# Remote-controlled tracked slope mower

## Who needs it and why
Road authorities, landscape contractors and hire firms mow banks where a ride-on mower can roll over. They want the operator standing clear. The product is a tracked hybrid mower: a petrol engine cuts and electric motors drive the tracks.

## What it must do
- Cut a 900 mm swath.
- Cut at any height from 30 to 200 mm, set from the remote, with the whole range covered in 25 s.
- Work up, down and across banks of 40 degrees.
- Travel at 5 km/h on level ground.
- Obey the remote from 100 m.
- Stop, and hold on the bank, when the radio link is lost or the stop button is pressed.

## Limits
- Trailer space: 1,500 mm wide and 1,600 mm long.
- Height: 750 mm at any cutting height, to pass under branches.
- Mass: 375 kg.
- Ground pressure: 15 kPa over the tracks' footprint, to spare wet turf.
- Blade tips: 96 m/s at most, as mower safety rules ask.
- Electrical system: 24 V, to suit the chargers that customers own.

## Surroundings
- Rain, dust, wet grass and hidden stones.
- Several hours' work a day in season, with refuelling.
- Blades are changed in the field, other wearing parts in a dealer's workshop.

## Making and price
- 300 machines a year.
- A middle-priced product: cost matters, but a breakdown on a bank costs the customer more.
- The maker is a steel fabrication shop. There is no money for press dies or moulds, and its press brake can't fold deep or narrow channels.

# The design

## What a 40 degree bank asks

At the 375 kg limit the bank pulls back with 375 × 9.81 × sin 40° = 2,365 N. Across the bank the machine tips only if its centre of gravity stands higher than 576 / tan 40° = 686 mm, where 576 mm is half the track gauge. So the whole machine stays below that height, even with the deck up.

## Where the deck and engine go

| Question | Chosen | Weighed | Why it loses |
|---|---|---|---|
| Deck position | between the tracks | ahead of them | a 940 mm deck leaves 660 mm of the 1,600 mm length; the road wheels alone span 913 mm |
| Engine mounting | on the deck, rising with it | on the frame | a level belt can't follow 170 mm of height change; a telescopic shaft would carry the full cutter torque |
| Cutter drive | two belts through a jackshaft | blade on the crankshaft | at 3,600 rpm a 900 mm cutter reaches 170 m/s |
| Engine placing | over the rotor | 240 mm aside, with one belt | its 38 kg would move the centre of gravity about 30 mm sideways |
| Lift | one actuator a side | one at each corner | four must be kept in step, or the deck jams on its guides; here only two must |

The width follows from the cut. Blades, side clearance and walls make a deck 940 mm wide. With 16 mm to each track and two 180 mm tracks, the machine is 1,332 mm wide. At 375 kg that track presses with 3,679 N / (2 × 789 × 180 mm) = 13 kPa, so a wider one isn't needed.

## Track drive

The sprocket has ten teeth at 72 mm pitch, a pitch radius of 114.6 mm. Each side needs 2,365 × 0.1146 / 2 = 136 N m before track friction. A 1.2 kW, 24 V motor on a 40:1 planetary reducer gives 154 N m rated and 210 N m peak. At 2,800 rpm that is 3 km/h. Weakening the field doubles the motor speed on easy ground, for 6 km/h.

At peak torque the 8 mm key carries 210 / 0.015 = 14 kN. Over 3 × 32 mm of flank that is 146 MPa, which suits an S355 hub.

Four road wheels a side run on fixed axles in a folded channel. There is no suspension, which saves mass and joints in the mud. The idler's fork slides in a square tube, and an M16 screw sets it 26 mm forward or 50 mm back.

The frame is mostly 50 mm square tube with 2.5 mm walls, on legs of 50 × 40 × 3 mm tube. Half the machine on one leg, 1.6 kN at 168 mm, bends its head with about 45 MPa. That leaves room for drops.

## Raising 120 kg and keeping it level

On each side a tie bar joins two bell cranks, so front and rear rise together. The arms are 95 and 125 mm and the links 146 mm. Half the deck, 600 N, asks at most 600 × 0.178 = 107 N m of the cranks. At an 89 mm lever that is 1.2 kN from a 3 kN actuator. A 124 mm stroke gives 200 mm of lift in 18 s at 7 mm/s. The actuators' screws lock themselves.

Across the bank the deck pushes sideways with 120 × 9.81 × sin 40° = 757 N. Two 25 mm posts in acetal bushes take this. A nut and washer on each post stop the deck 2.5 mm below the actuators' limit switches.

## Cutter and belts

The pulleys turn 3,600 rpm into 3,600 × 125/150 × 132/200 = 1,980 rpm, or 93 m/s at the tips. Eight-ribbed belts carry 13.6 kW, 1.7 kW a rib. A sprung jockey tensions each.

Two blades swing on bushes, so a stone folds one back. Each 0.25 kg blade pulls about 4.15 kN on its M12 screw, 49 MPa in shear. The steel rim reaches 9.5 mm below the cutting edge, and rubber flaps hang in front of it.

## Materials and processes at 300 a year

| Pieces | Material | Process and what it asks |
|---|---|---|
| Frame, legs | S235 tube | sawn, mitred or coped, welded in a jig |
| Beams, forks, cranks, deck | S235 sheet and plate | laser, brake; the channels of forks and tie bars are welded from separate pieces |
| Sprockets, uprights, spindle plate, blade carrier | S355 | laser; the uprights are also folded |
| Electrics box, tank | DC01 sheet | laser or punched, folded, welded |
| Road wheels | ductile iron | sand cast with draft, then turned; 2,400 a year repay a pattern |
| Wheel and idler axles, jackshaft, rotor | C45 | turned |
| Crank bushes | phosphor bronze | turned |
| Carrier rollers; guide bushes | PA6; acetal | turned from bar, so no mould |
| Blades | wear steel, 450 HB | laser, edge ground |

Sprocket and idler hubs are bored after welding, so that weld distortion doesn't reach the seats. The main bought parts are the engine, tracks, gearmotors, actuators, clutch, generator, batteries, controller and radio.

## Power, cables and stopping

Two 12 V batteries in series stand in a box at the rear. A 1.5 kW generator on the engine's belt charges them. Motor leads pass straight up through grommets in the box's floor. Leads to the deck hang in loops that follow the lift, and so does the fuel hose.

The stop button breaks the supply to all the relay coils. The contactor and clutch drop out, the ignition is earthed, and the spring brakes on the motors close. A lost radio link does the same. On the bank each brake must hold 136 / 40 = 3.4 N m. The aerial stands on the lid, outside the steel box.

## Assembly and service

The frame is welded and coated, then gets its wheels, drives and tracks. The deck is built on a bench and brought in from below. Guides, cranks, actuators, box and tank follow.

Each blade comes off from below with one screw and its locknut. For an engine belt, the tank, guard and clutch come off, the jockey spring is unhooked, and eight M8 bolts free the engine's bed for a hoist. For a cutter belt, the blade carrier and the belt pan come off from below.

## Check against the brief

- **Swath 900 mm:** met, 2 × (355 + 95) mm to the blade tips.
- **Height 30 to 200 mm:** met, 22 to 222 mm at the cutting edge.
- **Range in 25 s:** met by calculation, 18 s.
- **40 degree bank:** torque not shown yet for a straight climb, with 18 N m a side left at the rated torque for track friction, which is to be measured; if it takes more, the reducer needs a higher ratio. Downhill the motors can hold the machine back, but whether full batteries can take that power is to be worked out. Across the bank the machine is statically stable, since its top is at 670 mm. Grip (tan 40° = 0.84 is needed) and steering on the bank are to be tested; if wet grass gives less, the tracks need more biting lugs. The engine maker must confirm the oil supply and the carburettor's float at that angle, or another engine is needed.
- **5 km/h:** met by calculation, 6 km/h.
- **100 m radio range:** to be tested.
- **Stop and hold:** not met when backing down a 40 degree bank with the deck raised and the tank full, where a hard stop can tip the machine. Otherwise provided for; the motor order must still name the brake's torque, and brake holding is to be tested.
- **Size:** met, 1,332 mm wide, 1,404 mm long with the idlers fully forward and 670 mm high with the deck up.
- **Mass 375 kg:** met at the specified 310 kg. A piece-by-piece estimate comes nearer 334 kg, so the first machine is weighed.
- **Ground pressure 15 kPa:** met, 11.5 kPa even at 334 kg.
- **Tip speed 96 m/s:** met by calculation, π × 0.9 × 1,980 / 60 = 93 m/s at the engine's highest no-load speed, and at most 95 m/s since the belts' cords run up to 2.6 mm outside the rims. The margin is thin, so the overspeed when the load drops is to be tested; if it passes the limit, the jackshaft's lower pulley must shrink. With 3,600 rpm at full load, a usual governor droop of 5% would give 93 × 1.05 = 98 m/s, so the engine order names it as the highest no-load speed, governor tolerance included; that costs a little power in thick grass.
- **24 V:** met for the drives and charging; the engine's starter takes 12 V from one battery.
- **Rain, dust and stones:** to be tested.
- **Blades in the field, other wearing parts in a workshop:** provided for; to be tried on the first machine.
- **Several hours a day, with refuelling:** not shown. The buyer must say whether refuelling more than hourly will do, and the batteries' charge over a day on banks is to be calculated.
- **Steel shop:** no press dies or moulds are needed. Whether its brake can fold the track beam, 108 mm deep, and the box tray, 250 mm deep, must be checked; if not, they are welded from separate pieces.
- **Middle price:** not costed.

The trade-offs I accept, apart from the first, which must be cured, and the last, which stays open:

- Nose uphill, with the deck raised and the tank full, it tips backwards at an estimated 46 degrees. The controller therefore limits acceleration to 0.2 m/s² at full field. It can't soften a stop by the spring brakes: backing down a 40 degree bank, anything harder than 9.81 × (cos 40° × tan 46° − sin 40°) = 1.5 m/s² tips the machine. Before release the tracks must bear on the ground far enough back for the hardest brake stop, within the 1,600 − 1,404 = 196 mm of length still free; that costs longer tracks and heavier steering. Whether that length is enough is still to be checked, with the brakes' full torque and the drives moved back. The model doesn't have this change yet: it still has the shorter tracks.
- Climbing 40 degrees at 3 km/h takes 2,365 × 0.84 = 2.0 kW at the tracks, more than the generator gives. Long climbs drain the batteries or go slower.
- The tank holds 613 × 51 × 182 mm = 5.7 litres, which I expect to last less than an hour at full power. Across a 40 degree bank its central outlet runs dry with about a third left.
- The cut ends 216 mm inside each track's outer edge, so it can't trim along a wall.
- Only the deck itself links the left and right lift actuators. If one lags, the posts may bind in their bushes; this is to be tested. If they do, each actuator needs a position sensor and its own control, which the model lacks.

design.py (build123d, millimetres) builds the pieces and their assembly, and ends with product, the parts list, where each made piece names the folder of its shop programs. Its other words: bodies: what moves as one, the first standing still; joins: how the copies of a body hold; joints: a tree, each at 0 in the pose drawn; loops: pins that close a linkage; couples: gears, screws, belts and cables; springs: their two ends; cables: drawn only; order: each copy with the way it comes from, and how far; show: about six seconds of the product at work; yearly: how many are made in a year; spec: the ratings, loads, sizes and flows of such a product; drives: what moves each axis. Part 1 of 5:

FILE: design.py
"""Radio-controlled tracked hybrid slope mower, 900 mm cut. x: to its left, y: to its rear, z: up; the crankshaft stands on x = y = 0."""
from math import acos, atan2, cos, degrees, dist, hypot, pi, radians, sin, sqrt, tan

from build123d import *


SIDES = {"left": 1, "right": -1}
CLEAR = {3: 3.4, 4: 4.5, 5: 5.5, 6: 6.6, 8: 9, 10: 11, 12: 13.5}  # clearance holes
UNF = 11.11  # 7/16-20, in the end of the crankshaft
PITCH = {3: 0.5, 4: 0.7, 5: 0.8, 6: 1, 8: 1.25, 10: 1.5, UNF: 1.27, 12: 1.75, 16: 2}
CORE = {4: 3.3, 5: 4.2, 6: 5, 8: 6.8, 10: 8.5, UNF: 9.9, 12: 10.2, 16: 14}  # tap drills
CLINCH = {4: (5.4, 7.9, 2), 5: (6.4, 8.7, 2), 6: (8.75, 11.1, 4.1)}  # self-clinching nuts: hole, body, height
WELD_NUT = (10.5, 14, 6.5)  # DIN 929 M8: hole, across flats, height
POINT, SINK = 0.3, 2.24  # in diameters: the height of a drill's point, and the width of a countersunk head

# Frame
RAIL, RAIL_WALL, TUBE_R = 50, 2.5, 6
RAIL_X, RAIL_Z, RAIL_Y = 385, 397, (-399, 425)
RAIL_IN, RAIL_OUT, RAIL_LOW, RAIL_TOP = RAIL_X - RAIL / 2, RAIL_X + RAIL / 2, RAIL_Z - RAIL / 2, RAIL_Z + RAIL / 2
CORNER_ANGLE, NOSE_Y = 40, -535
CORNER_L = (RAIL_Y[0] - NOSE_Y) / cos(radians(CORNER_ANGLE))
NOSE_X = RAIL_X - CORNER_L * sin(radians(CORNER_ANGLE))
CROSS_W, CROSS_BOLT_Z, TANK_BOLT_X, BOX_BOLT_X = 25, 388, 280, 120
FERRULE_D, FERRULE_HOLE = 12, 12.1  # TIG welded through the tubes where bolts pass and ground flush
LEG_W, LEG_WALL, LEG_ANGLE, LEG_Y, LEG_Z = 40, 3, 21, (-378, 400), (112, 412)
SOLE, LEG_GUSSET, LEG_GUSSET_Y = (30, 56, 6), (36, 54, 6), 13  # they close each foot and brace the front ones onto the beams
MOTOR_PLATE_X, MOTOR_PLATE_T = 474, 8
BEARER_Y, BEARER_BOLT_X = 592, 130
BUMPER_D, BUMPER_WALL, BUMPER_Y, BUMPER_Z = 42, 3, -632, 375
BUMPER_HALF, BUMPER_R, BUMPER_SWEEP, BUMPER_END = 462, 125, 40, 130
SHIELD_W, SHIELD_T, SHIELD_LEAN, SHIELD_L, SHIELD_LIP = 584, 2, 37, (-8, 124), 26
SHIELD_SCREW_X, RIVET_NUT = (-284, -142, 0, 142, 284), (7, 12)
CHEEK_X, CHEEK_T, CHEEK_BOLTS = 270, 6, ((-584, 426), (-584, 392))

# Undercarriage; the track is a 180 x 72 x 41 rubber track
TRACK_X, TRACK_W, TRACK_T, TRACK_LUG, TRACK_PITCH, TRACK_LINKS, TRACK_CORD = 576, 180, 12, 18, 72, 41, 7
HORN_H, HORN_X, HORN_TIP, HORN_LEAD, CORE_H, CORE_L = 25, (8, 35), (13, 32.5), 8, 13, (44, 26)  # the wheels guide the horns within 2 a side, and their flared tips take the sprocket from 7 aside
WHEEL_R, WHEEL_HALF, WHEEL_SEAT, WHEEL_FIRST, WHEEL_STEP = 62, 56, 44, -375, 263
WHEEL_Z, WHEEL_Y = TRACK_LUG + TRACK_T + WHEEL_R, [WHEEL_FIRST + k * WHEEL_STEP for k in range(4)]
IDLER_R, IDLER_HALF, IDLER_SEAT, IDLER_Y, IDLER_Z = 85, 32, 20, -578, 216
IDLER_HUB_D, IDLER_SLOTS, IDLER_SLOT = 70, 5, (54, 13, 34)  # radius, width, angle
SPOOL_HUB_R, SPOOL_RIM, SPOOL_BORE, SPOOL_DRAFT = 30, 17, 40, 10
SPROCKET_Y, SPROCKET_Z, SPROCKET_T, SPROCKET_TEETH, SPROCKET_WINDOWS = 547, 231, 12, 10, 6
SPROCKET_R = SPROCKET_TEETH * TRACK_PITCH / (2 * pi) - TRACK_CORD
HUB_D, HUB_SPIGOT, HUB_Z = 60, 48, (-30, 14)  # along the shaft, from the track's middle
ROLLER_R, ROLLER_W, ROLLER_Y, ROLLER_POST, ROLLER_POST_WALL, ROLLER_HOLE = 50, 24, 21, 60, 3, 25
ROLLER_DENT = 0.5  # the track's weight presses its rubber onto the roller
BEAM_W, BEAM_T, BEAM_TOP, BEAM_LOW, BEAM_ARCH = 128, 4, 178, 70, 24
BEAM_IN, BEAM_Y = TRACK_X - BEAM_W / 2, (WHEEL_Y[0] + WHEEL_Y[-1]) / 2
SLEEVE, SLEEVE_WALL, SLEEVE_R, SLEEVE_Y, SLEEVE_CAP_T = 45, 2, 4, (-380, -176), 16
SLEEVE_Z = BEAM_TOP + SLEEVE / 2
STEM, STEM_WALL, STEM_Y = 40, 3, (-448, -232)  # the idler can be set 26 forward and 50 back
FORK_T, FORK_HALF, FORK_Z, GUSSET_T = 6, 36, (172, 246), 4
SPACER_L, AXLE_COLLAR, END_TAP, ROLLER_TAP = 16, 25, 22, 18
PACK_PLAY, RING_FLOAT = 0.3, 0.1  # at each end: of a wheel in its fork, and of an inner ring on its axle
CIRCLIP_52, CIRCLIP_47, CIRCLIP_32 = (45.6, 55, 2), (41.4, 49.5, 1.75), (30.3, 37.4, 1.5)  # DIN 472 and DIN 471, as fitted: inside, outside, thickness
B6204, B3205, B6210 = (20, 28.6, 47, 14), (25, 33.6, 52, 20.6), (50, 62, 90, 20)  # bore, inner ring, outside, width
DRIVE_SHAFT, DRIVE_NOSE, DRIVE_PCD, DRIVE_RATIO = 30, 66, 104, 40
MOTOR_FACE, MOTOR_SHAFT, MOTOR_HOLES, MOTOR_KEY, MOTOR_LEADS = -100, 14, 98, (-85, 20), -252  # along the shaft from the motor plate
KEY_5, KEY_8, KEY_INCH = (5, 5, 3), (8, 7, 4), (6.35, 6.35, 3.2)  # width, height, depth in the shaft: DIN 6885 and 1/4 inch square

# Lift
PIVOT_Y, PIVOT_D, PIVOT_BUSH_D = (-220, 234), 16, 22
CRANK_X, CRANK_T, UPPER_ARM, UPPER_LEAN, LOWER_ARM = 420, 6, 95, 7, 125
LINK_L, LINK_T, LINK_W, LINK_PIN_D = 146, 5, 24, 14
TIE_W, TIE_T, TIE_UP, TIE_DOWN, TIE_OVER, PIN_D, TOP_BUSH_D = 20, 2.5, 18, 12, 13, 10, 14
TIE_HALF, TIE_R, TIE_HOLE = (PIVOT_Y[1] - PIVOT_Y[0]) / 2, 11, 10.2
TIE_X = CRANK_X + CRANK_T / 2
YOKE_W, YOKE_T, YOKE_Y, YOKE_L, YOKE_BASE_T = 40, 4, 20, 54, 8
ACT_X, ACT_Y, ACT_Z, ACT_ROD_D, ACT_TUBE = 413, 355, 564, 24, (120, 232)
ACT_L = ACT_Y - YOKE_Y
UPRIGHT_T, UPRIGHT_Y = 6, (302, 372)
POST_X, POST_Y, POST_D, POST_STUD = 322, -12, 25, 25
FOOT, FOOT_BOLT, POST_SPIGOT = (60, 110, 6), 40, 18
GUIDE_T, GUIDE_W, GUIDE_Z, GUIDE_REACH, GUIDE_BOLT, GUIDE_BUSH_D, GUIDE_COLLAR = 6, 90, (328, 430), 72, 29, 32, 7.5
LIFT_RANGE, OVERTRAVEL = (-80, 120), 2.5  # the posts' washers catch the deck so far below the actuators' limit switches

# Deck
DECK_Z, DECK_T, DECK_HALF, DECK_NOSE, DECK_ARC = 190, 3, 470, 480, 855
NOTCH_X, NOTCH_Y = 402, 343  # the corners clear the legs through the whole lift
RIM_ANGLE, RIM_H = 28, 94  # the rim reaches below blades and bolts all round, and backs the flaps at the front
DECK_RIB, DECK_RIB_Y = (40, 5), (-125, 332)  # under both ends of the engine bed
SKIRT_T, SKIRT_H, SKIRT_ANGLE, STRIP_T, STRIP_H = 4, 102, 27.6, 3, 26
SKIRT_BOLTS, SKIRT_BOLT_DROP, SKIRT_DROP, SKIRT_SQUEEZE = [4.4 * k for k in range(-6, 7)], 15, 2, 0.8
STRIP_R = DECK_ARC + SKIRT_T - SKIRT_SQUEEZE
SKIRT_SLITS, SLIT_W = [6.3 * k for k in range(-4, 5)], 3
LUG_T, LUG_H = 6, 22
BED_HALF, BED_FOOT, BED_H, BED_T, BED_Y = 177, 211, 40, 3, (-125, 350)
BED_BOLT_X, BED_BOLT_Y, BED_WELL, GUARD_BOLT_Y = 199, (-95, -35, 195, 310), 110, (170, 290)
GUARD_H, GUARD_T, GUARD_Y, GUARD_STEP = 192, 1.5, (150, 330), 45
GUARD_HALF = BED_HALF + GUARD_T  # its sides spring over the bed and lie on its walls
ENGINE_Z, ENGINE_BOLT, ENGINE_BOLT_TURNS, CRANKSHAFT_D, CRANKSHAFT_L = DECK_Z + BED_H, 127, (55, 125, 225, 315), 25.4, 80  # 10 inch bolt circle, shaft 1 x 3 5/32 inch
REGULATOR_AT, REGULATOR_BOLT = (120, 386), 42
CLIP_T, CLIP_W, CLIP_TAB, LEAD_CLIP_AT, LOOM_CLIP_AT = 2, 15, 11, (200, 400), (162, 137)  # P-clips: (x, y) on the deck, (y, height) on the guard
LEAD_D, LOOM_D = 12, 26

# Belt drive under the engine and the deck
JACK_AT, GENERATOR_AT, GENERATOR_BOLT, GENERATOR_EAR, GENERATOR_SLIDE, GENERATOR_TURN = (82, 225), (-100, 222), 80, 14, 12, -42
GENERATOR_FLANGE, GENERATOR_GAP = 124, 1.5  # the jockey's arm keeps so far off it
CLUTCH_STOP, CLUTCH_STOP_R, CLUTCH_STOP_TURN = (18, 6, 57), 96, 45
BELT_RIBS, RIB_PITCH, RIB_ANGLE, RIB_GROOVE, BELT_H = 8, 3.56, 40, (0.8, 3.1), (2.2, 2.6)  # ribbed belt 8PK, ISO 9982: a groove's floor and depth; the belt's ribs and back from a pulley's rim
PULLEY_W, PULLEY_RECESS, PULLEY_RIM, UPPER_BELT_Z, LOWER_BELT_Z = 31, 10.5, 12, DECK_Z + 20, DECK_Z - 32
CRANK_PULLEY_D, CLUTCH_PULLEY_D, GENERATOR_PULLEY_D, JACK_PULLEY_D, ROTOR_PULLEY_D = 125, 150, 96, 132, 200
JOCKEY_D, JOCKEY_HUB, JOCKEY_ARM, JOCKEY_T, JOCKEY_PIVOT_D, THRUST_WASHER = 76, (-6, 8), 88, 6, 20, (36, 1.5)  # its hub from the belt's middle
JOCKEY_SPACER_D, JOCKEY_SPACER_L, JOCKEY_SPIGOT, JOCKEY_PLAY = 24, 13.5, 16, 0.4
# A sprung jockey on each belt's slack run: its pivot, the arm's heading, how far it can be drawn back, the spring's post on the arm, and the spring's heading
JOCKEYS = {"engine": ((-112, 308), -8, 6, (104, 10), -90), "cutter": ((140, 15), 100, -12, (-10, -53), 85)}
TAKE_UP = {"engine": -11, "cutter": 11}  # how far each arm can follow a long or worn belt
SPRING_D, SPRING_WIRE, SPRING_FREE, SPRING_SPAN = 24, 3, 96, 138  # 146 inside its eyes as fitted, it pulls 235 N
SPRING_POST_D, SPRING_POST_NECK, SPRING_POST_SPIGOT, SPRING_POST_H, SPRING_HIGH, ARM_LOBE = 12, 8, 6, 26, 21, 10
SPINDLE_T, SPINDLE_R, DECK_WELL = 8, (98, 64), 116
FLANGE_D, FLANGE_T, FLANGE_PCD, FLANGE_SCREWS, HOUSING_D, HOUSING_FLANGE_T = 112, 8, 88, 6, 66, 5.5
STUB_PILOT, STUB_BORE, STUB_FLOOR_Z, CRANK_SLEEVE_D, CRANK_SLEEVE_FLOOR = 60, 38, DECK_Z - 58, 33, 5  # the engine's shaft dips into the hollow stub
JACK_BEARING_Z, ROTOR_BEARING_Z = DECK_Z - 12, (DECK_Z - 77, DECK_Z - 41)
CLUTCH_Z, CLUTCH_H, END_WASHER, ROTOR_WASHER = JACK_BEARING_Z + B3205[3], 88, (38, 4), (58, 6)
JACK_Z = (LOWER_BELT_Z - PULLEY_W / 2 + PULLEY_RECESS + 0.5, CLUTCH_Z + CLUTCH_H - 0.5)
JACK_KEYS = ((DECK_Z - 26.5, 18), (DECK_Z + 60, 40))  # middle, length
ROTOR_Z, ROTOR_D, ROTOR_SPIGOT, ROTOR_PCD = DECK_Z - 74, 140, 96, 118
CUT_WIDTH, BLADE_PIVOT, BLADE_W, BLADE_T, BLADE_BEVEL, BLADE_BUSH_D, BLADE_COLLAR, CARRIER_T = 900, 355, 60, 5, 30, 26, (44, 5), 8
PAN_PLAN = [(-112, -114), (232, -114), (232, 175), (115, 306), (37, 306), (-112, 28)]
PAN_FOOTED, PAN_FOOT, PAN_STUD, PAN_H, PAN_T, PAN_RELIEF = (1, 2, 4, 5), 24, 14, 50, 2.5, 1.25  # the sides that have a foot

# Rear box and tank
BOX_HALF, BOX_T, BOX_Y, BOX_Z, BOX_BREAK = 420, 2, (RAIL_Y[1], 616), (329, 583), (518, 497)
LID_T, LID_LIP, LID_SCREW_X, LID_SCREW_Z, LID_FRONT_SCREWS = 1.5, 26, (-360, -120, 120, 360), 482, ((335, 567), (-335, 567))
LEDGE_W, DRAIN_D, DRAINS = 14, 6, [(s * 408, y) for s in (1, -1) for y in (437, 556)]  # a foam seal lies on a ledge inside each end
LID_SEAL = (5, 1.4)  # thickness, squeeze
FAN_AT, FAN, FAN_HOLES, SOCKET_AT, SOCKET_HOLES = (522, 438), 92, 82.5, (468, 541), 38  # 92 mm fan
PANEL_D, LAMP_X, METER_X, AERIAL_X, STOP_AT, SWITCH_AT = 22, (-60, 0, 60), 160, -260, (-60, 440), (60, 440)  # 22 mm panel holes
GROMMET_D, GLAND_D, FRONT_GLANDS, FLOOR_GROMMETS = 28, 32, ((385, 535), (-385, 535), (-345, 455)), [(s * (MOTOR_PLATE_X + MOTOR_LEADS), SPROCKET_Y) for s in (1, -1)]
BATTERY, BATTERY_Y, STRAP_W, STRAP_SCREW_X, TRAY_H = (181, 77, 167), 484, 30, 200, 25
STRAP_Y, PAD_T, PAD_SQUEEZE = 476, 6, 2
CONTROLLER_AT, CONTROLLER, CONTROLLER_HOLES = (320, 500), (150, 120, 50), (136, 100)
BOARD_AT, BOARD, BOARD_HOLES, STANDOFF_H = (-318, 503), (160, 140, 1.6), (150, 130), 16
PLUGS = {"right actuator": (-58, -62), "left actuator": (-42, -62), "clutch": (2, -62), "engine": (28, -62), "charger": (57, -62), "supply": (71, -16), "main switch": (71, 4),
         "stop": (-62, 63), "contactor": (-51, 63), "fan": (-40, 63), "panel": (-19, 63), "radio": (8, 63)}  # on the board
STARTER_FUSE_AT, CONTACTOR_AT, FUSE_AT, RECEIVER_AT, SMALL_HOLES = (124, 552), (50, 552), (-70, 552), (-160, 552), 60
TANK_HALF, TANK_T, TANK_Y, TANK_Z, TAB = 308, 1.5, (340, 394), (405, 590), (50, 120, 6)
NECK_X, NECK_HOLE, NECK_THREAD, OUTLET_HOLE, SEAL_T = 250, 36, 42, 14, 1.5
OUTLET_X = 0  # in the middle it stays covered either way across a bank: at 30 degrees down to a quarter of the tank
DIAMOND, DIAMOND_STEP, DIAMOND_Z, RIB_W, RIB_H = (70, 51), 85, 492, 3, 2


# ---------------------------------------------------------------- Sketch helpers

def polar(r, angle):
    return r * cos(radians(angle)), r * sin(radians(angle))


def square(a, b=None):
    """The four corners of a rectangle a x b about the origin."""
    return [(i * a / 2, j * (b or a) / 2) for i in (1, -1) for j in (1, -1)]


def corners(points):
    """Points (u, v), (u, v, "C", chamfer) or (u, v, "R", radius) as a path of (point, radius of the arc that ends there; + turns left)."""
    path = []
    for k, (u, v, *kind) in enumerate(points):
        if not kind:
            path.append(((u, v), 0))
            continue
        here = Vector(u, v)
        a, b = [(Vector(*points[n][:2]) - here).normalized() for n in (k - 1, (k + 1) % len(points))]
        back = kind[1] if kind[0] == "C" else kind[1] / tan(acos(a.dot(b)) / 2)
        radius = 0 if kind[0] == "C" else kind[1] * (1 if b.cross(a).Z > 0 else -1)
        path += [(tuple(here + a * back)[:2], 0), (tuple(here + b * back)[:2], radius)]
    return path


def outline(points):
    """The sketch inside such points."""
    path = corners(points)
    if sum(a[0] * b[1] - a[1] * b[0] for (a, _), (b, _) in zip(path, path[1:] + path[:1])) < 0:
        path = corners(points[::-1])
    with BuildSketch() as sketch:
        with BuildLine():
            for (a, _), (b, radius) in zip(path, path[1:] + path[:1]):
                if dist(a, b) > 1e-6:
                    RadiusArc(a, b, -radius) if radius else Line(a, b)
        make_face()
    return sketch.sketch


def folded(points, t, r):
    """The section of a sheet t thick that lies to the left of the line through points, with bends of inside radius r."""
    ways = [(Vector(*b) - Vector(*a)).normalized() for a, b in zip(points, points[1:])]
    near, far = [], []
    for k, point in enumerate(points):
        a, b = ways[max(k - 1, 0)], ways[min(k, len(ways) - 1)]
        other = Vector(*point) + Vector(-a.Y - b.Y, a.X + b.X) * (t / (1 + a.dot(b)))
        turn = a.cross(b).Z
        near.append((*point, "R", r + t * (turn > 0)) if abs(turn) > 1e-6 else point)
        far.append((other.X, other.Y, "R", r + t * (turn < 0)) if abs(turn) > 1e-6 else (other.X, other.Y))
    return outline(near + far[::-1])


def wrap(wheels):
    """For circles (u, v, r) in counter-clockwise order: the angles at which a band round them meets and leaves each."""
    leaves = [degrees(atan2(b[1] - a[1], b[0] - a[0]) - acos((a[2] - b[2]) / dist(a[:2], b[:2]))) for a, b in zip(wheels, wheels[1:] + wheels[:1])]
    return [(leaves[k - 1], leaves[k - 1] + (leaves[k] - leaves[k - 1]) % 360) for k in range(len(wheels))]


def band(wheels, out=0):
    """The sketch inside a band that lies round those circles, out from them."""
    rim = lambda wheel, angle: Vector(*wheel[:2]) + Vector(*polar(wheel[2] + out, angle))
    with BuildSketch() as sketch:
        with BuildLine():
            for wheel, after, (meets, leaves) in zip(wheels, wheels[1:] + wheels[:1], wrap(wheels)):
                ThreePointArc(rim(wheel, meets), rim(wheel, (meets + leaves) / 2), rim(wheel, leaves))
                Line(rim(wheel, leaves), rim(after, leaves))
        make_face()
    return sketch.sketch


def tube(w, h, wall, r=TUBE_R):
    with BuildSketch() as sketch:
        RectangleRounded(w, h, r)
        RectangleRounded(w - 2 * wall, h - 2 * wall, r - wall, mode=Mode.SUBTRACT)
    return sketch.sketch


def rod(d, a, b, mode=Mode.ADD):
    """A round boss or hole from a to b on the part that is being built."""
    way = Vector(b) - Vector(a)
    add(Solid.make_cylinder(d / 2, way.length, Plane(a, z_dir=way)), mode=mode)


def holes(d, points, plane=Plane.XY, reach=1000):
    """Through holes square to a plane."""
    add([Solid.make_cylinder(d / 2, 2 * reach, Plane(plane.from_local_coords((*point, -reach)), z_dir=plane.z_dir)) for point in points], mode=Mode.SUBTRACT)


def block(xs, ys, zs, r=0, mode=Mode.ADD):
    """A block between two values of x, y and z, its edges rounded by r."""
    box = Solid.make_box(xs[1] - xs[0], ys[1] - ys[0], zs[1] - zs[0], Plane((xs[0], ys[0], zs[0])))
    add(box.fillet(r, box.edges()) if r else box, mode=mode)


def prism(sketch, plane, start, end, mode=Mode.ADD):
    """A sketch on a plane, extruded from start to end along the plane's normal."""
    extrude(plane.offset(start) * sketch, end - start, dir=plane.z_dir, mode=mode)


def spin(profile, at=Location(), mode=Mode.ADD):
    """A profile of (r, z) revolved about z."""
    add(at * Solid.revolve((Plane.XZ * outline(profile)).face(), 360, Axis.Z), mode=mode)


def tapped(d, depth, mouth, way):
    """Profile of a blind tapped hole on the axis, from its point to its mouth; way is +1 if it opens toward +z."""
    drilled = depth + 3 * PITCH[d]
    return [(r, mouth - way * z) for r, z in ((0, drilled + POINT * CORE[d]), (CORE[d] / 2, drilled), (CORE[d] / 2, depth), (d / 2, depth), (d / 2, 0))]


def vee(deep):
    """Half the width of a belt groove, so far below the pulley's rim."""
    return RIB_GROOVE[0] / 2 + (RIB_GROOVE[1] - deep) * tan(radians(RIB_ANGLE / 2))


def grooves(r, z, out=0, deep=RIB_GROOVE[1]):
    """Profile of the belt grooves about z in a rim of radius r, toward +z; from out above the rim to deep below it."""
    return [(r - level, z + (k - (BELT_RIBS - 1) / 2) * RIB_PITCH + s * vee(level)) for k in range(BELT_RIBS) for level, s in ((-out, -1), (deep, -1), (deep, 1), (-out, 1))]


def countersunk(d, points, z, up):
    """Through holes for countersunk screws whose heads lie flush at z; up is +1 if they face +z."""
    holes(CLEAR[d], points)
    for point in points:
        spin([(0, 0), (SINK * d / 2, 0), (0, -up * SINK * d / 2)], Pos(*point, z), Mode.SUBTRACT)


def hub_keyway(key, bore):
    """How far from the axis a hub's keyway reaches."""
    return bore / 2 - key[2] + key[1] + 0.3


def shaft_keyway(key, shaft, z, length):
    """A key's pocket on the +x side of a shaft along z."""
    with BuildSketch() as pocket:
        with Locations((0, z)):
            SlotOverall(length, key[0], rotation=90)
    prism(pocket.sketch, Plane.YZ, shaft / 2 - key[2], shaft, Mode.SUBTRACT)


ACROSS = Plane((0, 0, 0), x_dir=(1, 0, 0), z_dir=(0, -1, 0))  # sketches in x and z; its normal points forward

# ---------------------------------------------------------------- Worked-out sizes

TRACK_WHEELS = [(SPROCKET_Y, SPROCKET_Z, SPROCKET_R), (IDLER_Y, IDLER_Z, IDLER_R), (WHEEL_Y[0], WHEEL_Z, WHEEL_R), (WHEEL_Y[-1], WHEEL_Z, WHEEL_R)]
TOP_RUN = radians(wrap(TRACK_WHEELS)[0][1])
ROLLER_Z = SPROCKET_Z + (SPROCKET_R - ROLLER_R + ROLLER_DENT - (ROLLER_Y - SPROCKET_Y) * cos(TOP_RUN)) / sin(TOP_RUN)
ROLLER_POST_H = round(ROLLER_Z - BEAM_TOP + 18)


def crank_angle(lift):
    """The lower arm's angle from plumb when the deck stands so much above its drawn height."""
    drop = RAIL_Z - DECK_Z - LUG_H - lift
    return degrees(acos((LOWER_ARM ** 2 + drop ** 2 - LINK_L ** 2) / (2 * LOWER_ARM * drop)))


TOP_PIN, LOW_PIN = polar(UPPER_ARM, 90 + UPPER_LEAN), polar(LOWER_ARM, crank_angle(0) - 90)  # (y, z) from the pivot
TIE_Z = RAIL_Z + TOP_PIN[1]


def stroke(lift):
    """How far the actuators' rods run out for that lift."""
    y, z = polar(UPPER_ARM, 90 + UPPER_LEAN + crank_angle(lift) - crank_angle(0))
    return hypot(ACT_L - y + TOP_PIN[0], z - TOP_PIN[1]) - ACT_L


STROKE = [stroke(lift) for lift in LIFT_RANGE]
POST_H = GUIDE_Z[1] + GUIDE_COLLAR - LIFT_RANGE[0] + OVERTRAVEL - DECK_Z - FOOT[2]  # cut to suit that stop


# ---------------------------------------------------------------- Frame

def mitred(length, start, end, section):
    """A tube along y from 0 to length; start and end are its mitres, + if the cut moves toward +y with x."""
    prism(section, ACROSS, -length - RAIL, RAIL)
    split(bisect_by=Plane((0, 0, 0), z_dir=(-sin(radians(start)), cos(radians(start)), 0)), keep=Keep.TOP)
    split(bisect_by=Plane((0, length, 0), z_dir=(-sin(radians(end)), cos(radians(end)), 0)), keep=Keep.BOTTOM)


RAIL_CUT = (RAIL_Y[1] - RAIL_Y[0], -CORNER_ANGLE / 2, 0)
CORNER_CUT = (CORNER_L, CORNER_ANGLE / 2 - 45, CORNER_ANGLE / 2)
NOSE_CUT = (2 * NOSE_X, CORNER_ANGLE / 2 - 45, 45 - CORNER_ANGLE / 2)
RAIL_PIVOTS = [y - RAIL_Y[0] for y in PIVOT_Y]
RAIL_BOLTS = [POST_Y + s * GUIDE_BOLT - RAIL_Y[0] for s in (-1, 1)]
CROSS_HOLES = (-TANK_BOLT_X, -BOX_BOLT_X, BOX_BOLT_X, TANK_BOLT_X)


def make_rail():
    with BuildPart() as part:
        mitred(*RAIL_CUT, tube(RAIL, RAIL, RAIL_WALL))
        holes(PIVOT_BUSH_D, [(y, 0) for y in RAIL_PIVOTS], Plane.YZ)
        holes(FERRULE_HOLE, [(y, 0) for y in RAIL_BOLTS], Plane.YZ)
    return part.part


def make_corner_tube():
    with BuildPart() as part:
        mitred(*CORNER_CUT, tube(RAIL, RAIL, RAIL_WALL))
    return part.part


def make_nose_tube():
    with BuildPart() as part:
        mitred(*NOSE_CUT, tube(RAIL, RAIL, RAIL_WALL))
    return part.part


def make_cross_tube():
    with BuildPart() as part:
        prism(tube(CROSS_W, RAIL, RAIL_WALL), Plane.YZ, -RAIL_IN, RAIL_IN)
        holes(FERRULE_HOLE, [(x, CROSS_BOLT_Z - RAIL_Z) for x in CROSS_HOLES], ACROSS)
    return part.part


def make_box_bearer():
    with BuildPart() as part:
        prism(tube(RAIL, CROSS_W, RAIL_WALL), Plane.YZ, -MOTOR_PLATE_X, MOTOR_PLATE_X)
        holes(FERRULE_HOLE, [(s * BEARER_BOLT_X, 0) for s in (1, -1)])
    return part.part


def make_long_ferrule():
    return make_ring(CLEAR[8], FERRULE_D, RAIL)


def make_short_ferrule():
    return make_ring(CLEAR[8], FERRULE_D, CROSS_W)


def on_leg(x, z):
    """A point of the machine as (along, across) on a leg, from where the leg's outer face meets the rail's top."""
    a = radians(LEG_ANGLE)
    return (x - RAIL_OUT) * sin(a) - (z - RAIL_TOP) * cos(a), (x - RAIL_OUT) * cos(a) + (z - RAIL_TOP) * sin(a)


# The leg's ends are coped: a bird's mouth round the rail, and a seat against the track beam
LEG_HEAD = [on_leg(RAIL_OUT + 20, LEG_Z[1]), on_leg(RAIL_OUT, LEG_Z[1]), (*on_leg(RAIL_OUT, RAIL_LOW), "R", TUBE_R), on_leg(RAIL_IN, RAIL_LOW)]
LEG_FOOT = [on_leg(BEAM_IN - 40, LEG_Z[0]), on_leg(BEAM_IN, LEG_Z[0]), on_leg(BEAM_IN, BEAM_TOP)]
LEG_STOCK = (8, 328)


def make_leg():
    with BuildPart() as part:
        with BuildSketch(Plane.YZ.offset(LEG_STOCK[0])):
            with Locations((-LEG_W / 2, 0)):
                add(tube(LEG_W, RAIL, LEG_WALL))
        extrude(amount=LEG_STOCK[1] - LEG_STOCK[0])
        prism(outline([*LEG_HEAD, (-10, -2 * LEG_W), (-10, LEG_W)]), Plane.XY, -RAIL, RAIL, Mode.SUBTRACT)
        prism(outline([*LEG_FOOT, (LEG_STOCK[1] + 10, LEG_W), (LEG_STOCK[1] + 10, -2 * LEG_W)]), Plane.XY, -RAIL, RAIL, Mode.SUBTRACT)
    return part.part


def make_leg_sole():
    """From the beam's web."""
    with BuildPart() as part:
        prism(outline([(0, -SOLE[1] / 2), (0, SOLE[1] / 2), (-SOLE[0], SOLE[1] / 2, "R", 5), (-SOLE[0], -SOLE[1] / 2, "R", 5)]), Plane.XY, -SOLE[2], 0)
    return part.part


def make_leg_gusset():
    """From the beam's inner top edge."""
    reach, high, t = LEG_GUSSET
    on_face = lambda z: (RAIL_OUT + (RAIL_TOP - BEAM_TOP - z) * tan(radians(LEG_ANGLE)) - BEAM_IN, z)
    with BuildPart() as part:
        prism(outline([on_face(0), (reach, 0), (reach, 4), on_face(high)]), Plane.XY, -t / 2, t / 2)
    return part.part


def make_track_beam():
    """A channel, open downward, arched between the axles; the origin lies in the middle of its top. Its inner web is left square at the ends, to take the legs' whole feet."""
    low, axles = BEAM_LOW - BEAM_TOP, [y - BEAM_Y for y in WHEEL_Y]
    arches = [p for a, b in zip(axles, axles[1:]) for p in ((a + 75, low, "R", 90), ((a + b) / 2, low + 1.4 * BEAM_ARCH, "R", 62), (b - 75, low, "R", 90))]
    end, tip = axles[-1] + 8, axles[-1] + 36
    with BuildPart() as part:
        prism(folded([(BEAM_W / 2, low), (BEAM_W / 2, 0), (-BEAM_W / 2, 0), (-BEAM_W / 2, low)], BEAM_T, 5), ACROSS, -500, 500)
        prism(outline([(-end, 1), (-end, -16), (-tip, low, "R", 20), *arches, (tip, low, "R", 20), (end, -16), (end, 1)]), Plane.YZ, -BEAM_W, BEAM_W, Mode.INTERSECT)
        for s in (1, -1):
            prism(outline([(s * axles[-1], -14), (s * tip, -14, "R", 6), (s * tip, low, "R", 20), (s * axles[-1], low)]), Plane.YZ, -BEAM_W / 2, BEAM_T - BEAM_W / 2)
        holes(CLEAR[10], [(y, WHEEL_Z - BEAM_TOP) for y in axles], Plane.YZ)
    return part.part


def make_motor_plate():
    """About the sprocket's axis."""
    front, top = RAIL_Y[1] - SPROCKET_Y, BOX_Z[0] - SPROCKET_Z
    with BuildPart() as part:
        prism(outline([(front, -112), (60, -80, "R", 50), (88, -10, "R", 60), (88, top, "R", 6), (-50, top, "R", 10), (front, 30)]), Plane.XY, 0, MOTOR_PLATE_T)
        holes(DRIVE_NOSE + 0.4, [(0, 0)])
        holes(CLEAR[10], square(DRIVE_PCD / sqrt(2)))
    return part.part


def make_tension_sleeve():
    with BuildPart() as part:
        prism(tube(SLEEVE, SLEEVE, SLEEVE_WALL, SLEEVE_R), Plane.XY, 0, SLEEVE_Y[1] - SLEEVE_Y[0])
    return part.part


def make_sleeve_cap():
    with BuildPart() as part:
        with BuildSketch():
            Rectangle(SLEEVE, SLEEVE)
            Circle(16 / 2, mode=Mode.SUBTRACT)  # M16
        extrude(amount=SLEEVE_CAP_T)
    return part.part


def make_roller_post():
    with BuildPart() as part:
        prism(tube(ROLLER_POST, ROLLER_POST, ROLLER_POST_WALL), Plane.XY, 0, ROLLER_POST_H)
        holes(ROLLER_HOLE, [(0, ROLLER_Z - BEAM_TOP)], Plane.YZ)
    return part.part


def upright():
    """An angle that stands on the rail and holds the actuator's rear eye; the origin lies under that eye. It doesn't lap the rail's side, where the rear link swings"""
    eye, front, rear = ACT_Z - RAIL_TOP, UPRIGHT_Y[0] - ACT_Y, UPRIGHT_Y[1] - ACT_Y
    prism(folded([(RAIL_IN + TUBE_R - ACT_X, 0), (UPRIGHT_T / 2, 0), (UPRIGHT_T / 2, eye + 20)], UPRIGHT_T, 8), ACROSS, -rear, -front)
    prism(outline([(front, -1), (rear, -1), (rear, 20), (14, eye + 14, "R", 13), (-14, eye + 14, "R", 13), (-15, eye - 38, "R", 30), (front, 20)]), Plane.YZ, -RAIL - 10, 10, Mode.INTERSECT)
    holes(PIN_D + 0.3, [(0, eye)], Plane.YZ)


def make_left_upright():
    with BuildPart() as part:
        upright()
    return part.part


def make_right_upright():
    with BuildPart() as part:
        upright()
        mirror(about=Plane.YZ, mode=Mode.REPLACE)
    return part.part


def make_nose_lug():
    """From the nose tube's face, at the rail's middle height."""
    with BuildPart() as part:
        prism(outline([(0, -20), (0, 44, "R", 4), (-40, 44, "R", 14), (-40, -20, "R", 14)]), Plane.XY, 0, CHEEK_T)
        holes(CLEAR[10], [(y - NOSE_Y + RAIL / 2, z - RAIL_Z) for y, z in CHEEK_BOLTS])
    return part.part


def on_shield(along, out=0):
    """(y, z) from the bumper's axis of a point on the front plate's underside, from where that touches the bumper."""
    a = radians(SHIELD_LEAN)
    return along * sin(a) - (BUMPER_D / 2 + out) * cos(a), along * cos(a) + (BUMPER_D / 2 + out) * sin(a)


SHIELD_SEATS = [Pos(x, *on_shield(0)) * Rot(90 - SHIELD_LEAN, 0, 0) for x in SHIELD_SCREW_X]


def make_bumper():
    knee = Axis((BUMPER_HALF, BUMPER_R, 0), (0, 0, 1))
    with BuildPart() as part:
        with BuildSketch(Plane.YZ.offset(BUMPER_HALF), mode=Mode.PRIVATE) as ring:
            Circle(BUMPER_D / 2)
            Circle(BUMPER_D / 2 - BUMPER_WALL, mode=Mode.SUBTRACT)
        revolve(ring.sketch, knee, BUMPER_SWEEP)
        extrude(ring.sketch.rotate(knee, BUMPER_SWEEP), BUMPER_END)
        mirror(about=Plane.YZ)
        extrude(ring.sketch, -2 * BUMPER_HALF)
        for seat in SHIELD_SEATS:
            rod(RIVET_NUT[0], (seat * Pos(0, 0, 1)).position, (seat * Pos(0, 0, -8)).position, Mode.SUBTRACT)
    return part.part


def make_bumper_cheek():
    """About the bumper's axis; it carries the front plate's slope."""
    back = NOSE_Y - RAIL / 2 - BUMPER_Y - 2
    with BuildPart() as part:
        prism(outline([(0, -14), (back, -2, "R", 6), (back, 85), on_shield(SHIELD_L[1], -SHIELD_LIP + 6), (*on_shield(SHIELD_L[1]), "R", 4), on_shield(16), on_shield(16, -7), (0, 0)]), Plane.XY, 0, CHEEK_T)
        holes(BUMPER_D + 0.2, [(0, 0)])
        holes(CLEAR[10], [(y - BUMPER_Y, z - BUMPER_Z) for y, z in CHEEK_BOLTS])
    return part.part


def make_front_plate():
    """The origin is where its underside touches the bumper; y runs up the slope."""
    with BuildPart() as part:
        prism(folded([(SHIELD_L[0], 0), (SHIELD_L[1], 0), (SHIELD_L[1], -SHIELD_LIP)], SHIELD_T, 2), Plane.YZ, -SHIELD_W / 2, SHIELD_W / 2)
        holes(CLEAR[5], [(x, 0) for x in SHIELD_SCREW_X])
    return part.part


# ---------------------------------------------------------------- Undercarriage

def spool(radius, half, seat):
    """Half the profile of a cast two-flanged wheel, from its cored bore to its waist: bearing seat (N7), dished face, tread, relief for the track's horns."""
    back, bore = half - SPOOL_RIM, B6204[2] / 2 - 0.012
    return [(SPOOL_BORE / 2, seat - B6204[3]), (bore, seat - B6204[3]), (bore, seat, "C", 0.8), (radius - 10, seat, "R", 4), (radius - 8, half),
            (radius, half, "C", 1.5), (radius, back), (SPOOL_HUB_R, back - (radius - SPOOL_HUB_R) * tan(radians(SPOOL_DRAFT)), "R", 10)]


def both_ends(half):
    return half + [(r, -z, *corner) for r, z, *corner in half[::-1]]


def axle(seat, collar):
    """Half the profile of an axle whose bearings end at seat; their inner rings slide on it (g6)."""
    end, shoulder = seat + SPACER_L - PACK_PLAY, seat - B6204[3] - RING_FLOAT
    return [*tapped(10, END_TAP, end, 1), (B6204[0] / 2 - 0.005, end, "C", 1), (B6204[0] / 2 - 0.005, shoulder), (collar / 2, shoulder, "C", 0.5)]


ROLLER_SEAT = ROLLER_POST / 2 + SPACER_L + B6204[3]
ROAD_WHEEL = spool(WHEEL_R, WHEEL_HALF, WHEEL_SEAT)
IDLER_SEAT_D, SPROCKET_BORE = B6204[2] - 0.024, DRIVE_SHAFT + 0.02  # both are bored once the disc is welded on
IDLER_BORE = [(SPOOL_BORE / 2, IDLER_SEAT - B6204[3]), (IDLER_SEAT_D / 2, IDLER_SEAT - B6204[3]), (IDLER_SEAT_D / 2, IDLER_SEAT), (25, IDLER_SEAT + 2), (25, IDLER_HALF, "C", 1), (IDLER_HUB_D / 2, IDLER_HALF, "C", 1.5)]
IDLER_COLLAR = (-SPROCKET_T / 2, -SPROCKET_T / 2 - 3)  # the disc stops on it
IDLER_HUB = both_ends(IDLER_BORE)
IDLER_HUB[len(IDLER_BORE):len(IDLER_BORE)] = [(IDLER_HUB_D / 2, IDLER_COLLAR[0]), *[(IDLER_HUB_D / 2 + 2, z) for z in IDLER_COLLAR], (IDLER_HUB_D / 2, IDLER_COLLAR[1])]
WHEEL_AXLE, IDLER_AXLE = axle(WHEEL_SEAT, AXLE_COLLAR), axle(IDLER_SEAT, AXLE_COLLAR)
ROLLER_AXLE = [*tapped(8, ROLLER_TAP, ROLLER_SEAT - 0.5, 1), (B6204[0] / 2 - 0.005, ROLLER_SEAT - 0.5, "C", 1), (B6204[0] / 2 - 0.005, ROLLER_SEAT - B6204[3]), (ROLLER_HOLE / 2 - 0.05, ROLLER_SEAT - B6204[3], "C", 0.5)]
ROLLER_BORE, ROLLER_GROOVE = B6204[2] / 2 - 0.1, (-B6204[3] - CIRCLIP_47[2] - 0.1, -B6204[3])  # nylon swells: a lip and a circlip keep it on its bearing
ROLLER = [(ROLLER_BORE, -ROLLER_W, "C", 0.8), (ROLLER_BORE, ROLLER_GROOVE[0]), (CIRCLIP_47[1] / 2, ROLLER_GROOVE[0]), (CIRCLIP_47[1] / 2, ROLLER_GROOVE[1]), (ROLLER_BORE, ROLLER_GROOVE[1]), (ROLLER_BORE, 0),
          (SPOOL_BORE / 2, 0), (SPOOL_BORE / 2, 2), (ROLLER_R - 16, 2), (ROLLER_R - 14, 4), (ROLLER_R, 4, "R", 6), (ROLLER_R, -ROLLER_W, "R", 6)]
AXLE_SPACER = [(9.978, RING_FLOAT), (9.978, SPACER_L - PACK_PLAY, "C", 0.5), (14, SPACER_L - PACK_PLAY, "C", 2), (14, RING_FLOAT)]  # pressed on flush with the axle's end; its chamfer leads into the fork
SPROCKET_HUB = [(SPROCKET_BORE / 2, HUB_Z[0], "C", 1), (SPROCKET_BORE / 2, HUB_Z[1], "C", 0.5), (HUB_SPIGOT / 2, HUB_Z[1], "C", 1.5), (HUB_SPIGOT / 2, -SPROCKET_T / 2),
                (HUB_D / 2, -SPROCKET_T / 2), (HUB_D / 2, HUB_Z[0], "C", 1)]


def make_road_wheel():
    with BuildPart() as part:
        spin(both_ends(ROAD_WHEEL))
    return part.part


def make_idler():
    """A disc that runs on the track's cores, between the horns."""
    radius, width, angle = IDLER_SLOT
    with BuildLine(mode=Mode.PRIVATE) as arc:
        CenterArc((0, 0), radius, -angle / 2, angle)
    with BuildPart() as part:
        with BuildSketch():
            Circle(IDLER_R - CORE_H - 0.02)
            Circle(IDLER_HUB_D / 2 + 0.15, mode=Mode.SUBTRACT)
            with PolarLocations(0, IDLER_SLOTS):
                SlotArc(arc.edge(), width, mode=Mode.SUBTRACT)
        extrude(amount=SPROCKET_T / 2, both=True)
    return part.part


def make_idler_hub():
    with BuildPart() as part:
        spin(IDLER_HUB)
    return part.part


def make_wheel_axle():
    with BuildPart() as part:
        spin(both_ends(WHEEL_AXLE))
    return part.part


def make_idler_axle():
    with BuildPart() as part:
        spin(both_ends(IDLER_AXLE))
    return part.part


def make_roller_axle():
    with BuildPart() as part:
        spin(both_ends(ROLLER_AXLE))
    return part.part


def make_carrier_roller():
    with BuildPart() as part:
        spin(ROLLER)
    return part.part


def make_axle_spacer():
    with BuildPart() as part:
        spin(AXLE_SPACER)
    return part.part


def fork_arm():
    """Half the idler's fork, about the idler's axis: a brake can't fold so deep a U"""
    half, back, low, top = FORK_HALF + FORK_T, STEM_Y[0] - IDLER_Y, FORK_Z[0] - IDLER_Z, FORK_Z[1] - IDLER_Z
    prism(folded([(half, -30), (half, back), (0, back)], FORK_T, 8), Plane.XY, low, top)
    prism(outline([(back + 1, low), (back + 1, top), (-26, top, "R", 20), (-26, -24, "R", 20), (back - 40, low, "R", 40)]), Plane.YZ, -half - 1, half + 1, Mode.INTERSECT)
    holes(CLEAR[10], [(0, 0)], Plane.YZ)


def make_left_fork_arm():
    with BuildPart() as part:
        fork_arm()
    return part.part


def make_right_fork_arm():
    with BuildPart() as part:
        fork_arm()
        mirror(about=Plane.YZ, mode=Mode.REPLACE)
    return part.part


def make_fork_gusset():
    half = FORK_HALF + FORK_T - 2
    with BuildPart() as part:
        prism(outline([(half, -2, "R", 12), (-half, -2, "R", 12), (-half, -56), (-half + 7, -56), (-half + 9, -20, "R", 24), (half - 9, -20, "R", 24), (half - 7, -56), (half, -56)]), Plane.XY, 0, GUSSET_T)
    return part.part


def make_fork_stem():
    with BuildPart() as part:
        prism(tube(STEM, STEM, STEM_WALL), Plane.XY, 0, STEM_Y[1] - STEM_Y[0])
    return part.part


def make_stem_plug():
    with BuildPart() as part:
        with BuildSketch():
            RectangleRounded(STEM - 4, STEM - 4, 4)
        extrude(amount=FORK_T)
    return part.part


def make_sprocket():
    """The gaps between its teeth take the track's steel cores."""
    root, tip = SPROCKET_R - CORE_H - 0.3, SPROCKET_R - 0.05
    slope = (CORE_L[0] - CORE_L[1]) / 2 / CORE_H
    gap = outline([(root, -CORE_L[1] / 2 - 1, "R", 5), (root, CORE_L[1] / 2 + 1, "R", 5), (root + 20, CORE_L[1] / 2 + 1 + 20 * slope), (root + 20, -CORE_L[1] / 2 - 1 - 20 * slope)])
    window = outline([(33, 0, "R", 6), (76, 23, "R", 6), (76, -23, "R", 6)])
    with BuildPart() as part:
        with BuildSketch():
            Circle(tip)
            Circle(HUB_SPIGOT / 2 + 0.15, mode=Mode.SUBTRACT)
            with PolarLocations(0, SPROCKET_TEETH):
                add(gap, mode=Mode.SUBTRACT)
            with PolarLocations(0, SPROCKET_WINDOWS, 10):
                add(window, mode=Mode.SUBTRACT)
        extrude(amount=SPROCKET_T / 2, both=True)
    return part.part


def make_sprocket_hub():
    with BuildPart() as part:
        spin(SPROCKET_HUB)
        block((0, hub_keyway(KEY_8, DRIVE_SHAFT)), (-KEY_8[0] / 2, KEY_8[0] / 2), HUB_Z, mode=Mode.SUBTRACT)
    return part.part


def thick_washer(d, t):
    with BuildSketch() as sketch:
        Circle(d / 2)
        Circle(CLEAR[10] / 2, mode=Mode.SUBTRACT)
    prism(sketch.sketch, Plane.XY, 0, t)


def make_end_washer():
    with BuildPart() as part:
        thick_washer(*END_WASHER)
    return part.part

# ---------------------------------------------------------------- Lift

def flanged_bush(bore, d, length, collar, high):
    """Profile of a bush that runs from z = 0 to -length under a collar."""
    return [(bore / 2, -length, "C", 0.4), (bore / 2, high, "C", 0.4), (collar / 2, high, "C", 0.4), (collar / 2, 0), (d / 2, 0), (d / 2, -length, "C", 0.6)]


def split_pin_at(grip, split):
    """Where a split pin crosses a headed pin, behind a washer that ends at grip from the head."""
    return -grip - split / 2


def clevis_pin(d, grip, split, head, high):
    """Profile of a headed pin that reaches past its split pin."""
    far = split_pin_at(grip, split) - 1.5 * split
    return [(0, far), (0, high), (head / 2, high, "C", 1), (head / 2, 0), (d / 2, 0), (d / 2, far, "C", 1)]


def shoulder_pin(d, shoulder, thread_d, length, relief):
    """Profile of a pin whose thread starts at z = 0; its hexagon head lies behind the shoulder."""
    return [(0, length), (thread_d / 2, length, "C", 1), (thread_d / 2, relief), (thread_d / 2 - 1, relief), (thread_d / 2 - 1, 0), (d / 2 - 0.03, 0), (d / 2 - 0.03, -shoulder), (0, -shoulder)]


def hexagon_pin(profile, af, high):
    spin(profile)
    with BuildSketch() as head:
        RegularPolygon(af / 2, 6, major_radius=False)
    prism(head.sketch, Plane.XY, profile[-1][1] - high, profile[-1][1])


PIVOT_BUSH = flanged_bush(PIVOT_D, PIVOT_BUSH_D + 0.05, RAIL + 1, 30, CRANK_X - RAIL_OUT - 0.2)
TOP_BUSH_L = TIE_W - 2 * TIE_T - 0.6
TOP_BUSH = flanged_bush(PIN_D, TOP_BUSH_D + 0.04, (TOP_BUSH_L + CRANK_T) / 2, 18, (TOP_BUSH_L - CRANK_T) / 2)
GUIDE_BUSH = flanged_bush(POST_D + 0.4, GUIDE_BUSH_D + 0.2, GUIDE_T + 4.5, 38, GUIDE_COLLAR)
GUIDE_GROOVE = (-GUIDE_T - 0.1, -GUIDE_T - CIRCLIP_32[2] - 0.2)
GUIDE_BUSH[5:5] = [(GUIDE_BUSH_D / 2 + 0.1, GUIDE_GROOVE[0]), *[(CIRCLIP_32[0] / 2, z) for z in GUIDE_GROOVE], (GUIDE_BUSH_D / 2 + 0.1, GUIDE_GROOVE[1])]  # for its circlip
PIVOT_GRIP, TIE_GRIP = CRANK_X + CRANK_T - RAIL_IN + 1 + 3.7, TIE_W + 2.7  # from the head to the washer's far face
PIVOT_SPLIT, TIE_SPLIT = (4, 32), (3.2, 20)  # ISO 1234: hole, length
PIVOT_PIN = clevis_pin(PIVOT_D - 0.06, PIVOT_GRIP, PIVOT_SPLIT[0], 30, 4)
PIVOT_PIN[4:5] = [(PIVOT_D / 2 + 0.025, 0), (PIVOT_D / 2 + 0.025, 1 - CRANK_T), (PIVOT_D / 2 - 0.03, -CRANK_T)]  # its press seat in the crank
TIE_PIN = clevis_pin(PIN_D - 0.06, TIE_GRIP, TIE_SPLIT[0], 20, 3)
LINK_PIN_HEAD, EYE_PIN_HEAD, EYE_GRIP = (19, 3), (13, 6), 2.4  # across flats, height; a washer and the play in an eye
LINK_PIN = shoulder_pin(LINK_PIN_D, LINK_T + 0.8, 10, 21, 3)
EYE_PIN, ROD_PIN = [shoulder_pin(PIN_D, width + EYE_GRIP, 8, 14, 2) for width in (TIE_W, YOKE_W)]
POST = [(0, -FOOT[2] + 2), (0, POST_H + POST_STUD), (8, POST_H + POST_STUD, "C", 1.5), (8, POST_H + 4), (6.5, POST_H + 4), (6.5, POST_H), (POST_D / 2, POST_H, "C", 1),
        (POST_D / 2, 0), (POST_SPIGOT / 2, 0), (POST_SPIGOT / 2, -FOOT[2] + 2, "C", 0.5)]


def make_pivot_bush():
    with BuildPart() as part:
        spin(PIVOT_BUSH)
    return part.part


def make_crank_bush():
    with BuildPart() as part:
        spin(TOP_BUSH)
    return part.part


def make_guide_bush():
    with BuildPart() as part:
        spin(GUIDE_BUSH)
    return part.part


def make_pivot_pin():
    with BuildPart() as part:
        spin(PIVOT_PIN)
        holes(PIVOT_SPLIT[0], [(0, split_pin_at(PIVOT_GRIP, PIVOT_SPLIT[0]))], Plane.YZ)
    return part.part


def make_tie_pin():
    with BuildPart() as part:
        spin(TIE_PIN)
        holes(TIE_SPLIT[0], [(0, split_pin_at(TIE_GRIP, TIE_SPLIT[0]))], Plane.YZ)
    return part.part


def make_eye_pin():
    with BuildPart() as part:
        hexagon_pin(EYE_PIN, *EYE_PIN_HEAD)
    return part.part


def make_rod_pin():
    with BuildPart() as part:
        hexagon_pin(ROD_PIN, *EYE_PIN_HEAD)
    return part.part


def make_link_pin():
    """A shoulder pin, M10, with a head thin enough to pass the rail."""
    with BuildPart() as part:
        hexagon_pin(LINK_PIN, *LINK_PIN_HEAD)
    return part.part


def make_bell_crank():
    with BuildPart() as part:
        prism(band([(0, 0, 25), (*LOW_PIN, 14), (*TOP_PIN, 13.5)]), Plane.XY, 0, CRANK_T)
        holes(PIVOT_D, [(0, 0)])
        holes(TOP_BUSH_D, [TOP_PIN])
        holes(10.2, [LOW_PIN])
    return part.part


def make_hanger_link():
    with BuildPart() as part:
        with BuildSketch():
            with Locations((LINK_L / 2, 0)):
                SlotCenterToCenter(LINK_L, LINK_W)
        extrude(amount=LINK_T)
        holes(LINK_PIN_D, [(0, 0), (LINK_L, 0)])
    return part.part


def tie_side(top):
    """The side of a tie bar in y and z, about the middle between its pins."""
    end = TIE_HALF + TIE_OVER
    return outline([(-end, top), (-end, -TIE_DOWN, "R", TIE_R), (end, -TIE_DOWN, "R", TIE_R), (end, top)])


def make_tie_bar():
    """An angle; with its cheek welded on it is a channel too narrow for the brake"""
    with BuildPart() as part:
        prism(folded([(TIE_W / 2, -TIE_DOWN), (TIE_W / 2, TIE_UP), (-TIE_W / 2, TIE_UP)], TIE_T, 2), ACROSS, -2 * TIE_HALF, 2 * TIE_HALF)
        prism(tie_side(TIE_UP + 1), Plane.YZ, -TIE_W, TIE_W, Mode.INTERSECT)
        holes(TIE_HOLE, [(s * TIE_HALF, 0) for s in (1, -1)], Plane.YZ)
    return part.part


def make_tie_cheek():
    with BuildPart() as part:
        prism(tie_side(TIE_UP - TIE_T), Plane.XY, 0, TIE_T)
        holes(TIE_HOLE, [(s * TIE_HALF, 0) for s in (1, -1)])
    return part.part


def make_yoke_base():
    """With two ears it makes the fork for an actuator's rod: a brake can't fold so narrow a U"""
    with BuildPart() as part:
        with BuildSketch():
            Rectangle(YOKE_W - 2 * YOKE_T, YOKE_L)
        extrude(amount=YOKE_BASE_T)
    return part.part


def make_yoke_ear():
    eye, half = ACT_Z - TIE_Z - TIE_UP, YOKE_L / 2
    with BuildPart() as part:
        prism(outline([(-half, 0), (half, 0), (half, 14), (12, eye + 14, "R", 12), (-12, eye + 14, "R", 12), (-half, 14)]), Plane.XY, 0, YOKE_T)
        holes(PIN_D + 0.3, [(0, eye)])
    return part.part


def make_post_guide():
    """The origin lies on the rail's inner face, at the bolts' height."""
    low, top, half = GUIDE_Z[0] - RAIL_Z, GUIDE_Z[1] - RAIL_Z, GUIDE_W / 2
    with BuildPart() as part:
        prism(folded([(-GUIDE_REACH, low), (0, low), (0, top), (-GUIDE_REACH, top)], GUIDE_T, 8), ACROSS, -half, half)
        prism(outline([(1, -half), (1, half), (-GUIDE_REACH, half, "R", 6), (-GUIDE_REACH, -half, "R", 6)]), Plane.XY, low, top, Mode.INTERSECT)
        holes(GUIDE_BUSH_D, [(POST_X - RAIL_IN, 0)])
        holes(CLEAR[8], [(s * GUIDE_BOLT, 0) for s in (1, -1)], Plane.YZ)
    return part.part


def make_guide_post():
    with BuildPart() as part:
        spin(POST)
    return part.part


def make_post_foot():
    with BuildPart() as part:
        with BuildSketch():
            RectangleRounded(*FOOT[:2], 4)
        extrude(amount=FOOT[2])
        holes(POST_SPIGOT + 0.3, [(0, 0)])
        holes(CLEAR[8], [(0, s * FOOT_BOLT) for s in (1, -1)])
    return part.part


# ---------------------------------------------------------------- Deck

def turned(point, angle):
    return polar(hypot(*point), degrees(atan2(point[1], point[0])) + angle)


def about(centre, points):
    return [(centre[0] + x, centre[1] + y) for x, y in points]


ARC_END = sqrt(DECK_ARC ** 2 - NOTCH_X ** 2) - DECK_ARC + DECK_NOSE
FLANGE_BOLTS, ROTOR_BOLTS = [polar(FLANGE_PCD / 2, 360 * k / FLANGE_SCREWS) for k in range(FLANGE_SCREWS)], square(ROTOR_PCD / sqrt(2))
SPINDLE_HOLES = FLANGE_BOLTS + about(JACK_AT, FLANGE_BOLTS)
BED_HOLES = [(s * BED_BOLT_X, y) for y in BED_BOLT_Y for s in (1, -1)]
ENGINE_BOLTS = [polar(ENGINE_BOLT, angle) for angle in ENGINE_BOLT_TURNS]
FOOT_HOLES = [(s * POST_X, POST_Y + k * FOOT_BOLT) for s in (1, -1) for k in (1, -1)]
REGULATOR_HOLES = about(REGULATOR_AT, [(REGULATOR_BOLT, 0), (-REGULATOR_BOLT, 0)])
GENERATOR_EARS = [polar(s * GENERATOR_BOLT, GENERATOR_TURN) for s in (1, -1)]
GENERATOR_HOLES = about(GENERATOR_AT, GENERATOR_EARS)
CLUTCH_STOP_AT = polar(CLUTCH_STOP_R, CLUTCH_STOP_TURN)  # from the jackshaft
GUARD_GLAND = (300, 110)  # y, height above the bed's feet


def on_arm(belt, point, swing=0):
    """Where a point of a jockey's arm lies on the deck."""
    pivot, heading, *_ = JOCKEYS[belt]
    return about(pivot, [turned(point, heading + swing)])[0]


JOCKEY_AT = {belt: on_arm(belt, (JOCKEY_ARM, 0)) for belt in JOCKEYS}
SPRING_ENDS = {belt: about(on_arm(belt, post), [(0, 0), polar(SPRING_SPAN, heading)]) for belt, (*_, post, heading) in JOCKEYS.items()}  # on the arm, and its anchor
ARM_STOP = on_arm("cutter", about(JOCKEYS["cutter"][3], [polar(ARM_LOBE + SPRING_POST_D / 2, -170)])[0], JOCKEYS["cutter"][2])
PAN_SIDES = [(Vector(*a), Vector(*b)) for a, b in zip(PAN_PLAN, PAN_PLAN[1:] + PAN_PLAN[:1])]
PAN_HOLES = [tuple(a + (b - a) * part + (b - a).normalized().cross(Vector(0, 0, PAN_STUD)))[:2] for k, (a, b) in enumerate(PAN_SIDES) if k in PAN_FOOTED for part in (0.2, 0.8)]


def make_spindle_plate():
    """Welded under the deck, it carries the rotor, the jackshaft and the pull of the belt between them"""
    with BuildPart() as part:
        prism(band([(0, 0, SPINDLE_R[0]), (*JACK_AT, SPINDLE_R[1])]), Plane.XY, -DECK_T - SPINDLE_T, -DECK_T)
        holes(JOCKEY_D + 20, [JOCKEY_AT["cutter"]])
        arm = band([(*JOCKEYS["cutter"][0], JOCKEY_PIVOT_D), (*on_arm("cutter", (JOCKEY_ARM, 0), TAKE_UP["cutter"]), JOCKEY_SPIGOT)])
        prism(arm, Plane.XY, -DECK_T - SPINDLE_T, -DECK_T, Mode.SUBTRACT)  # this edge stops the jockey's arm once the belt is off
        holes(STUB_PILOT + 0.2, [(0, 0)])
        holes(HOUSING_D + 0.2, [JACK_AT])
        holes(8, SPINDLE_HOLES)  # M8
    return part.part


def make_deck_top():
    side = [(NOTCH_X, -DECK_NOSE - 9), (NOTCH_X, -NOTCH_Y, "R", 3), (DECK_HALF, -NOTCH_Y, "R", 6), (DECK_HALF, NOTCH_Y, "R", 6), (NOTCH_X, NOTCH_Y, "R", 3), (NOTCH_X, DECK_NOSE + 9)]
    with BuildPart() as part:
        with BuildSketch():
            add(outline(side + [(-x, *rest) for x, *rest in side[::-1]]))
            for s in (1, -1):
                with Locations((0, s * (DECK_ARC - DECK_NOSE))):
                    Circle(DECK_ARC, mode=Mode.INTERSECT)
        extrude(amount=-DECK_T)
        holes(DECK_WELL, [(0, 0), JACK_AT])
        holes(WELD_NUT[0], BED_HOLES)
        holes(CLEAR[8], FOOT_HOLES)
        holes(CLEAR[6], REGULATOR_HOLES + about(LEAD_CLIP_AT, [(0, LEAD_D / 2 + CLIP_TAB)]))
        holes(6, PAN_HOLES)  # for flush-head studs M6
        holes(10.2, [JOCKEYS["cutter"][0]])
        holes(SPRING_POST_SPIGOT + 0.2, [SPRING_ENDS["cutter"][1], ARM_STOP])
    return part.part


def make_deck_rib():
    with BuildPart() as part:
        with BuildSketch():
            Rectangle(2 * (DECK_HALF - DECK_T) - 0.4, DECK_RIB[0], align=(Align.CENTER, Align.MAX))
        extrude(amount=DECK_RIB[1] / 2, both=True)
    return part.part
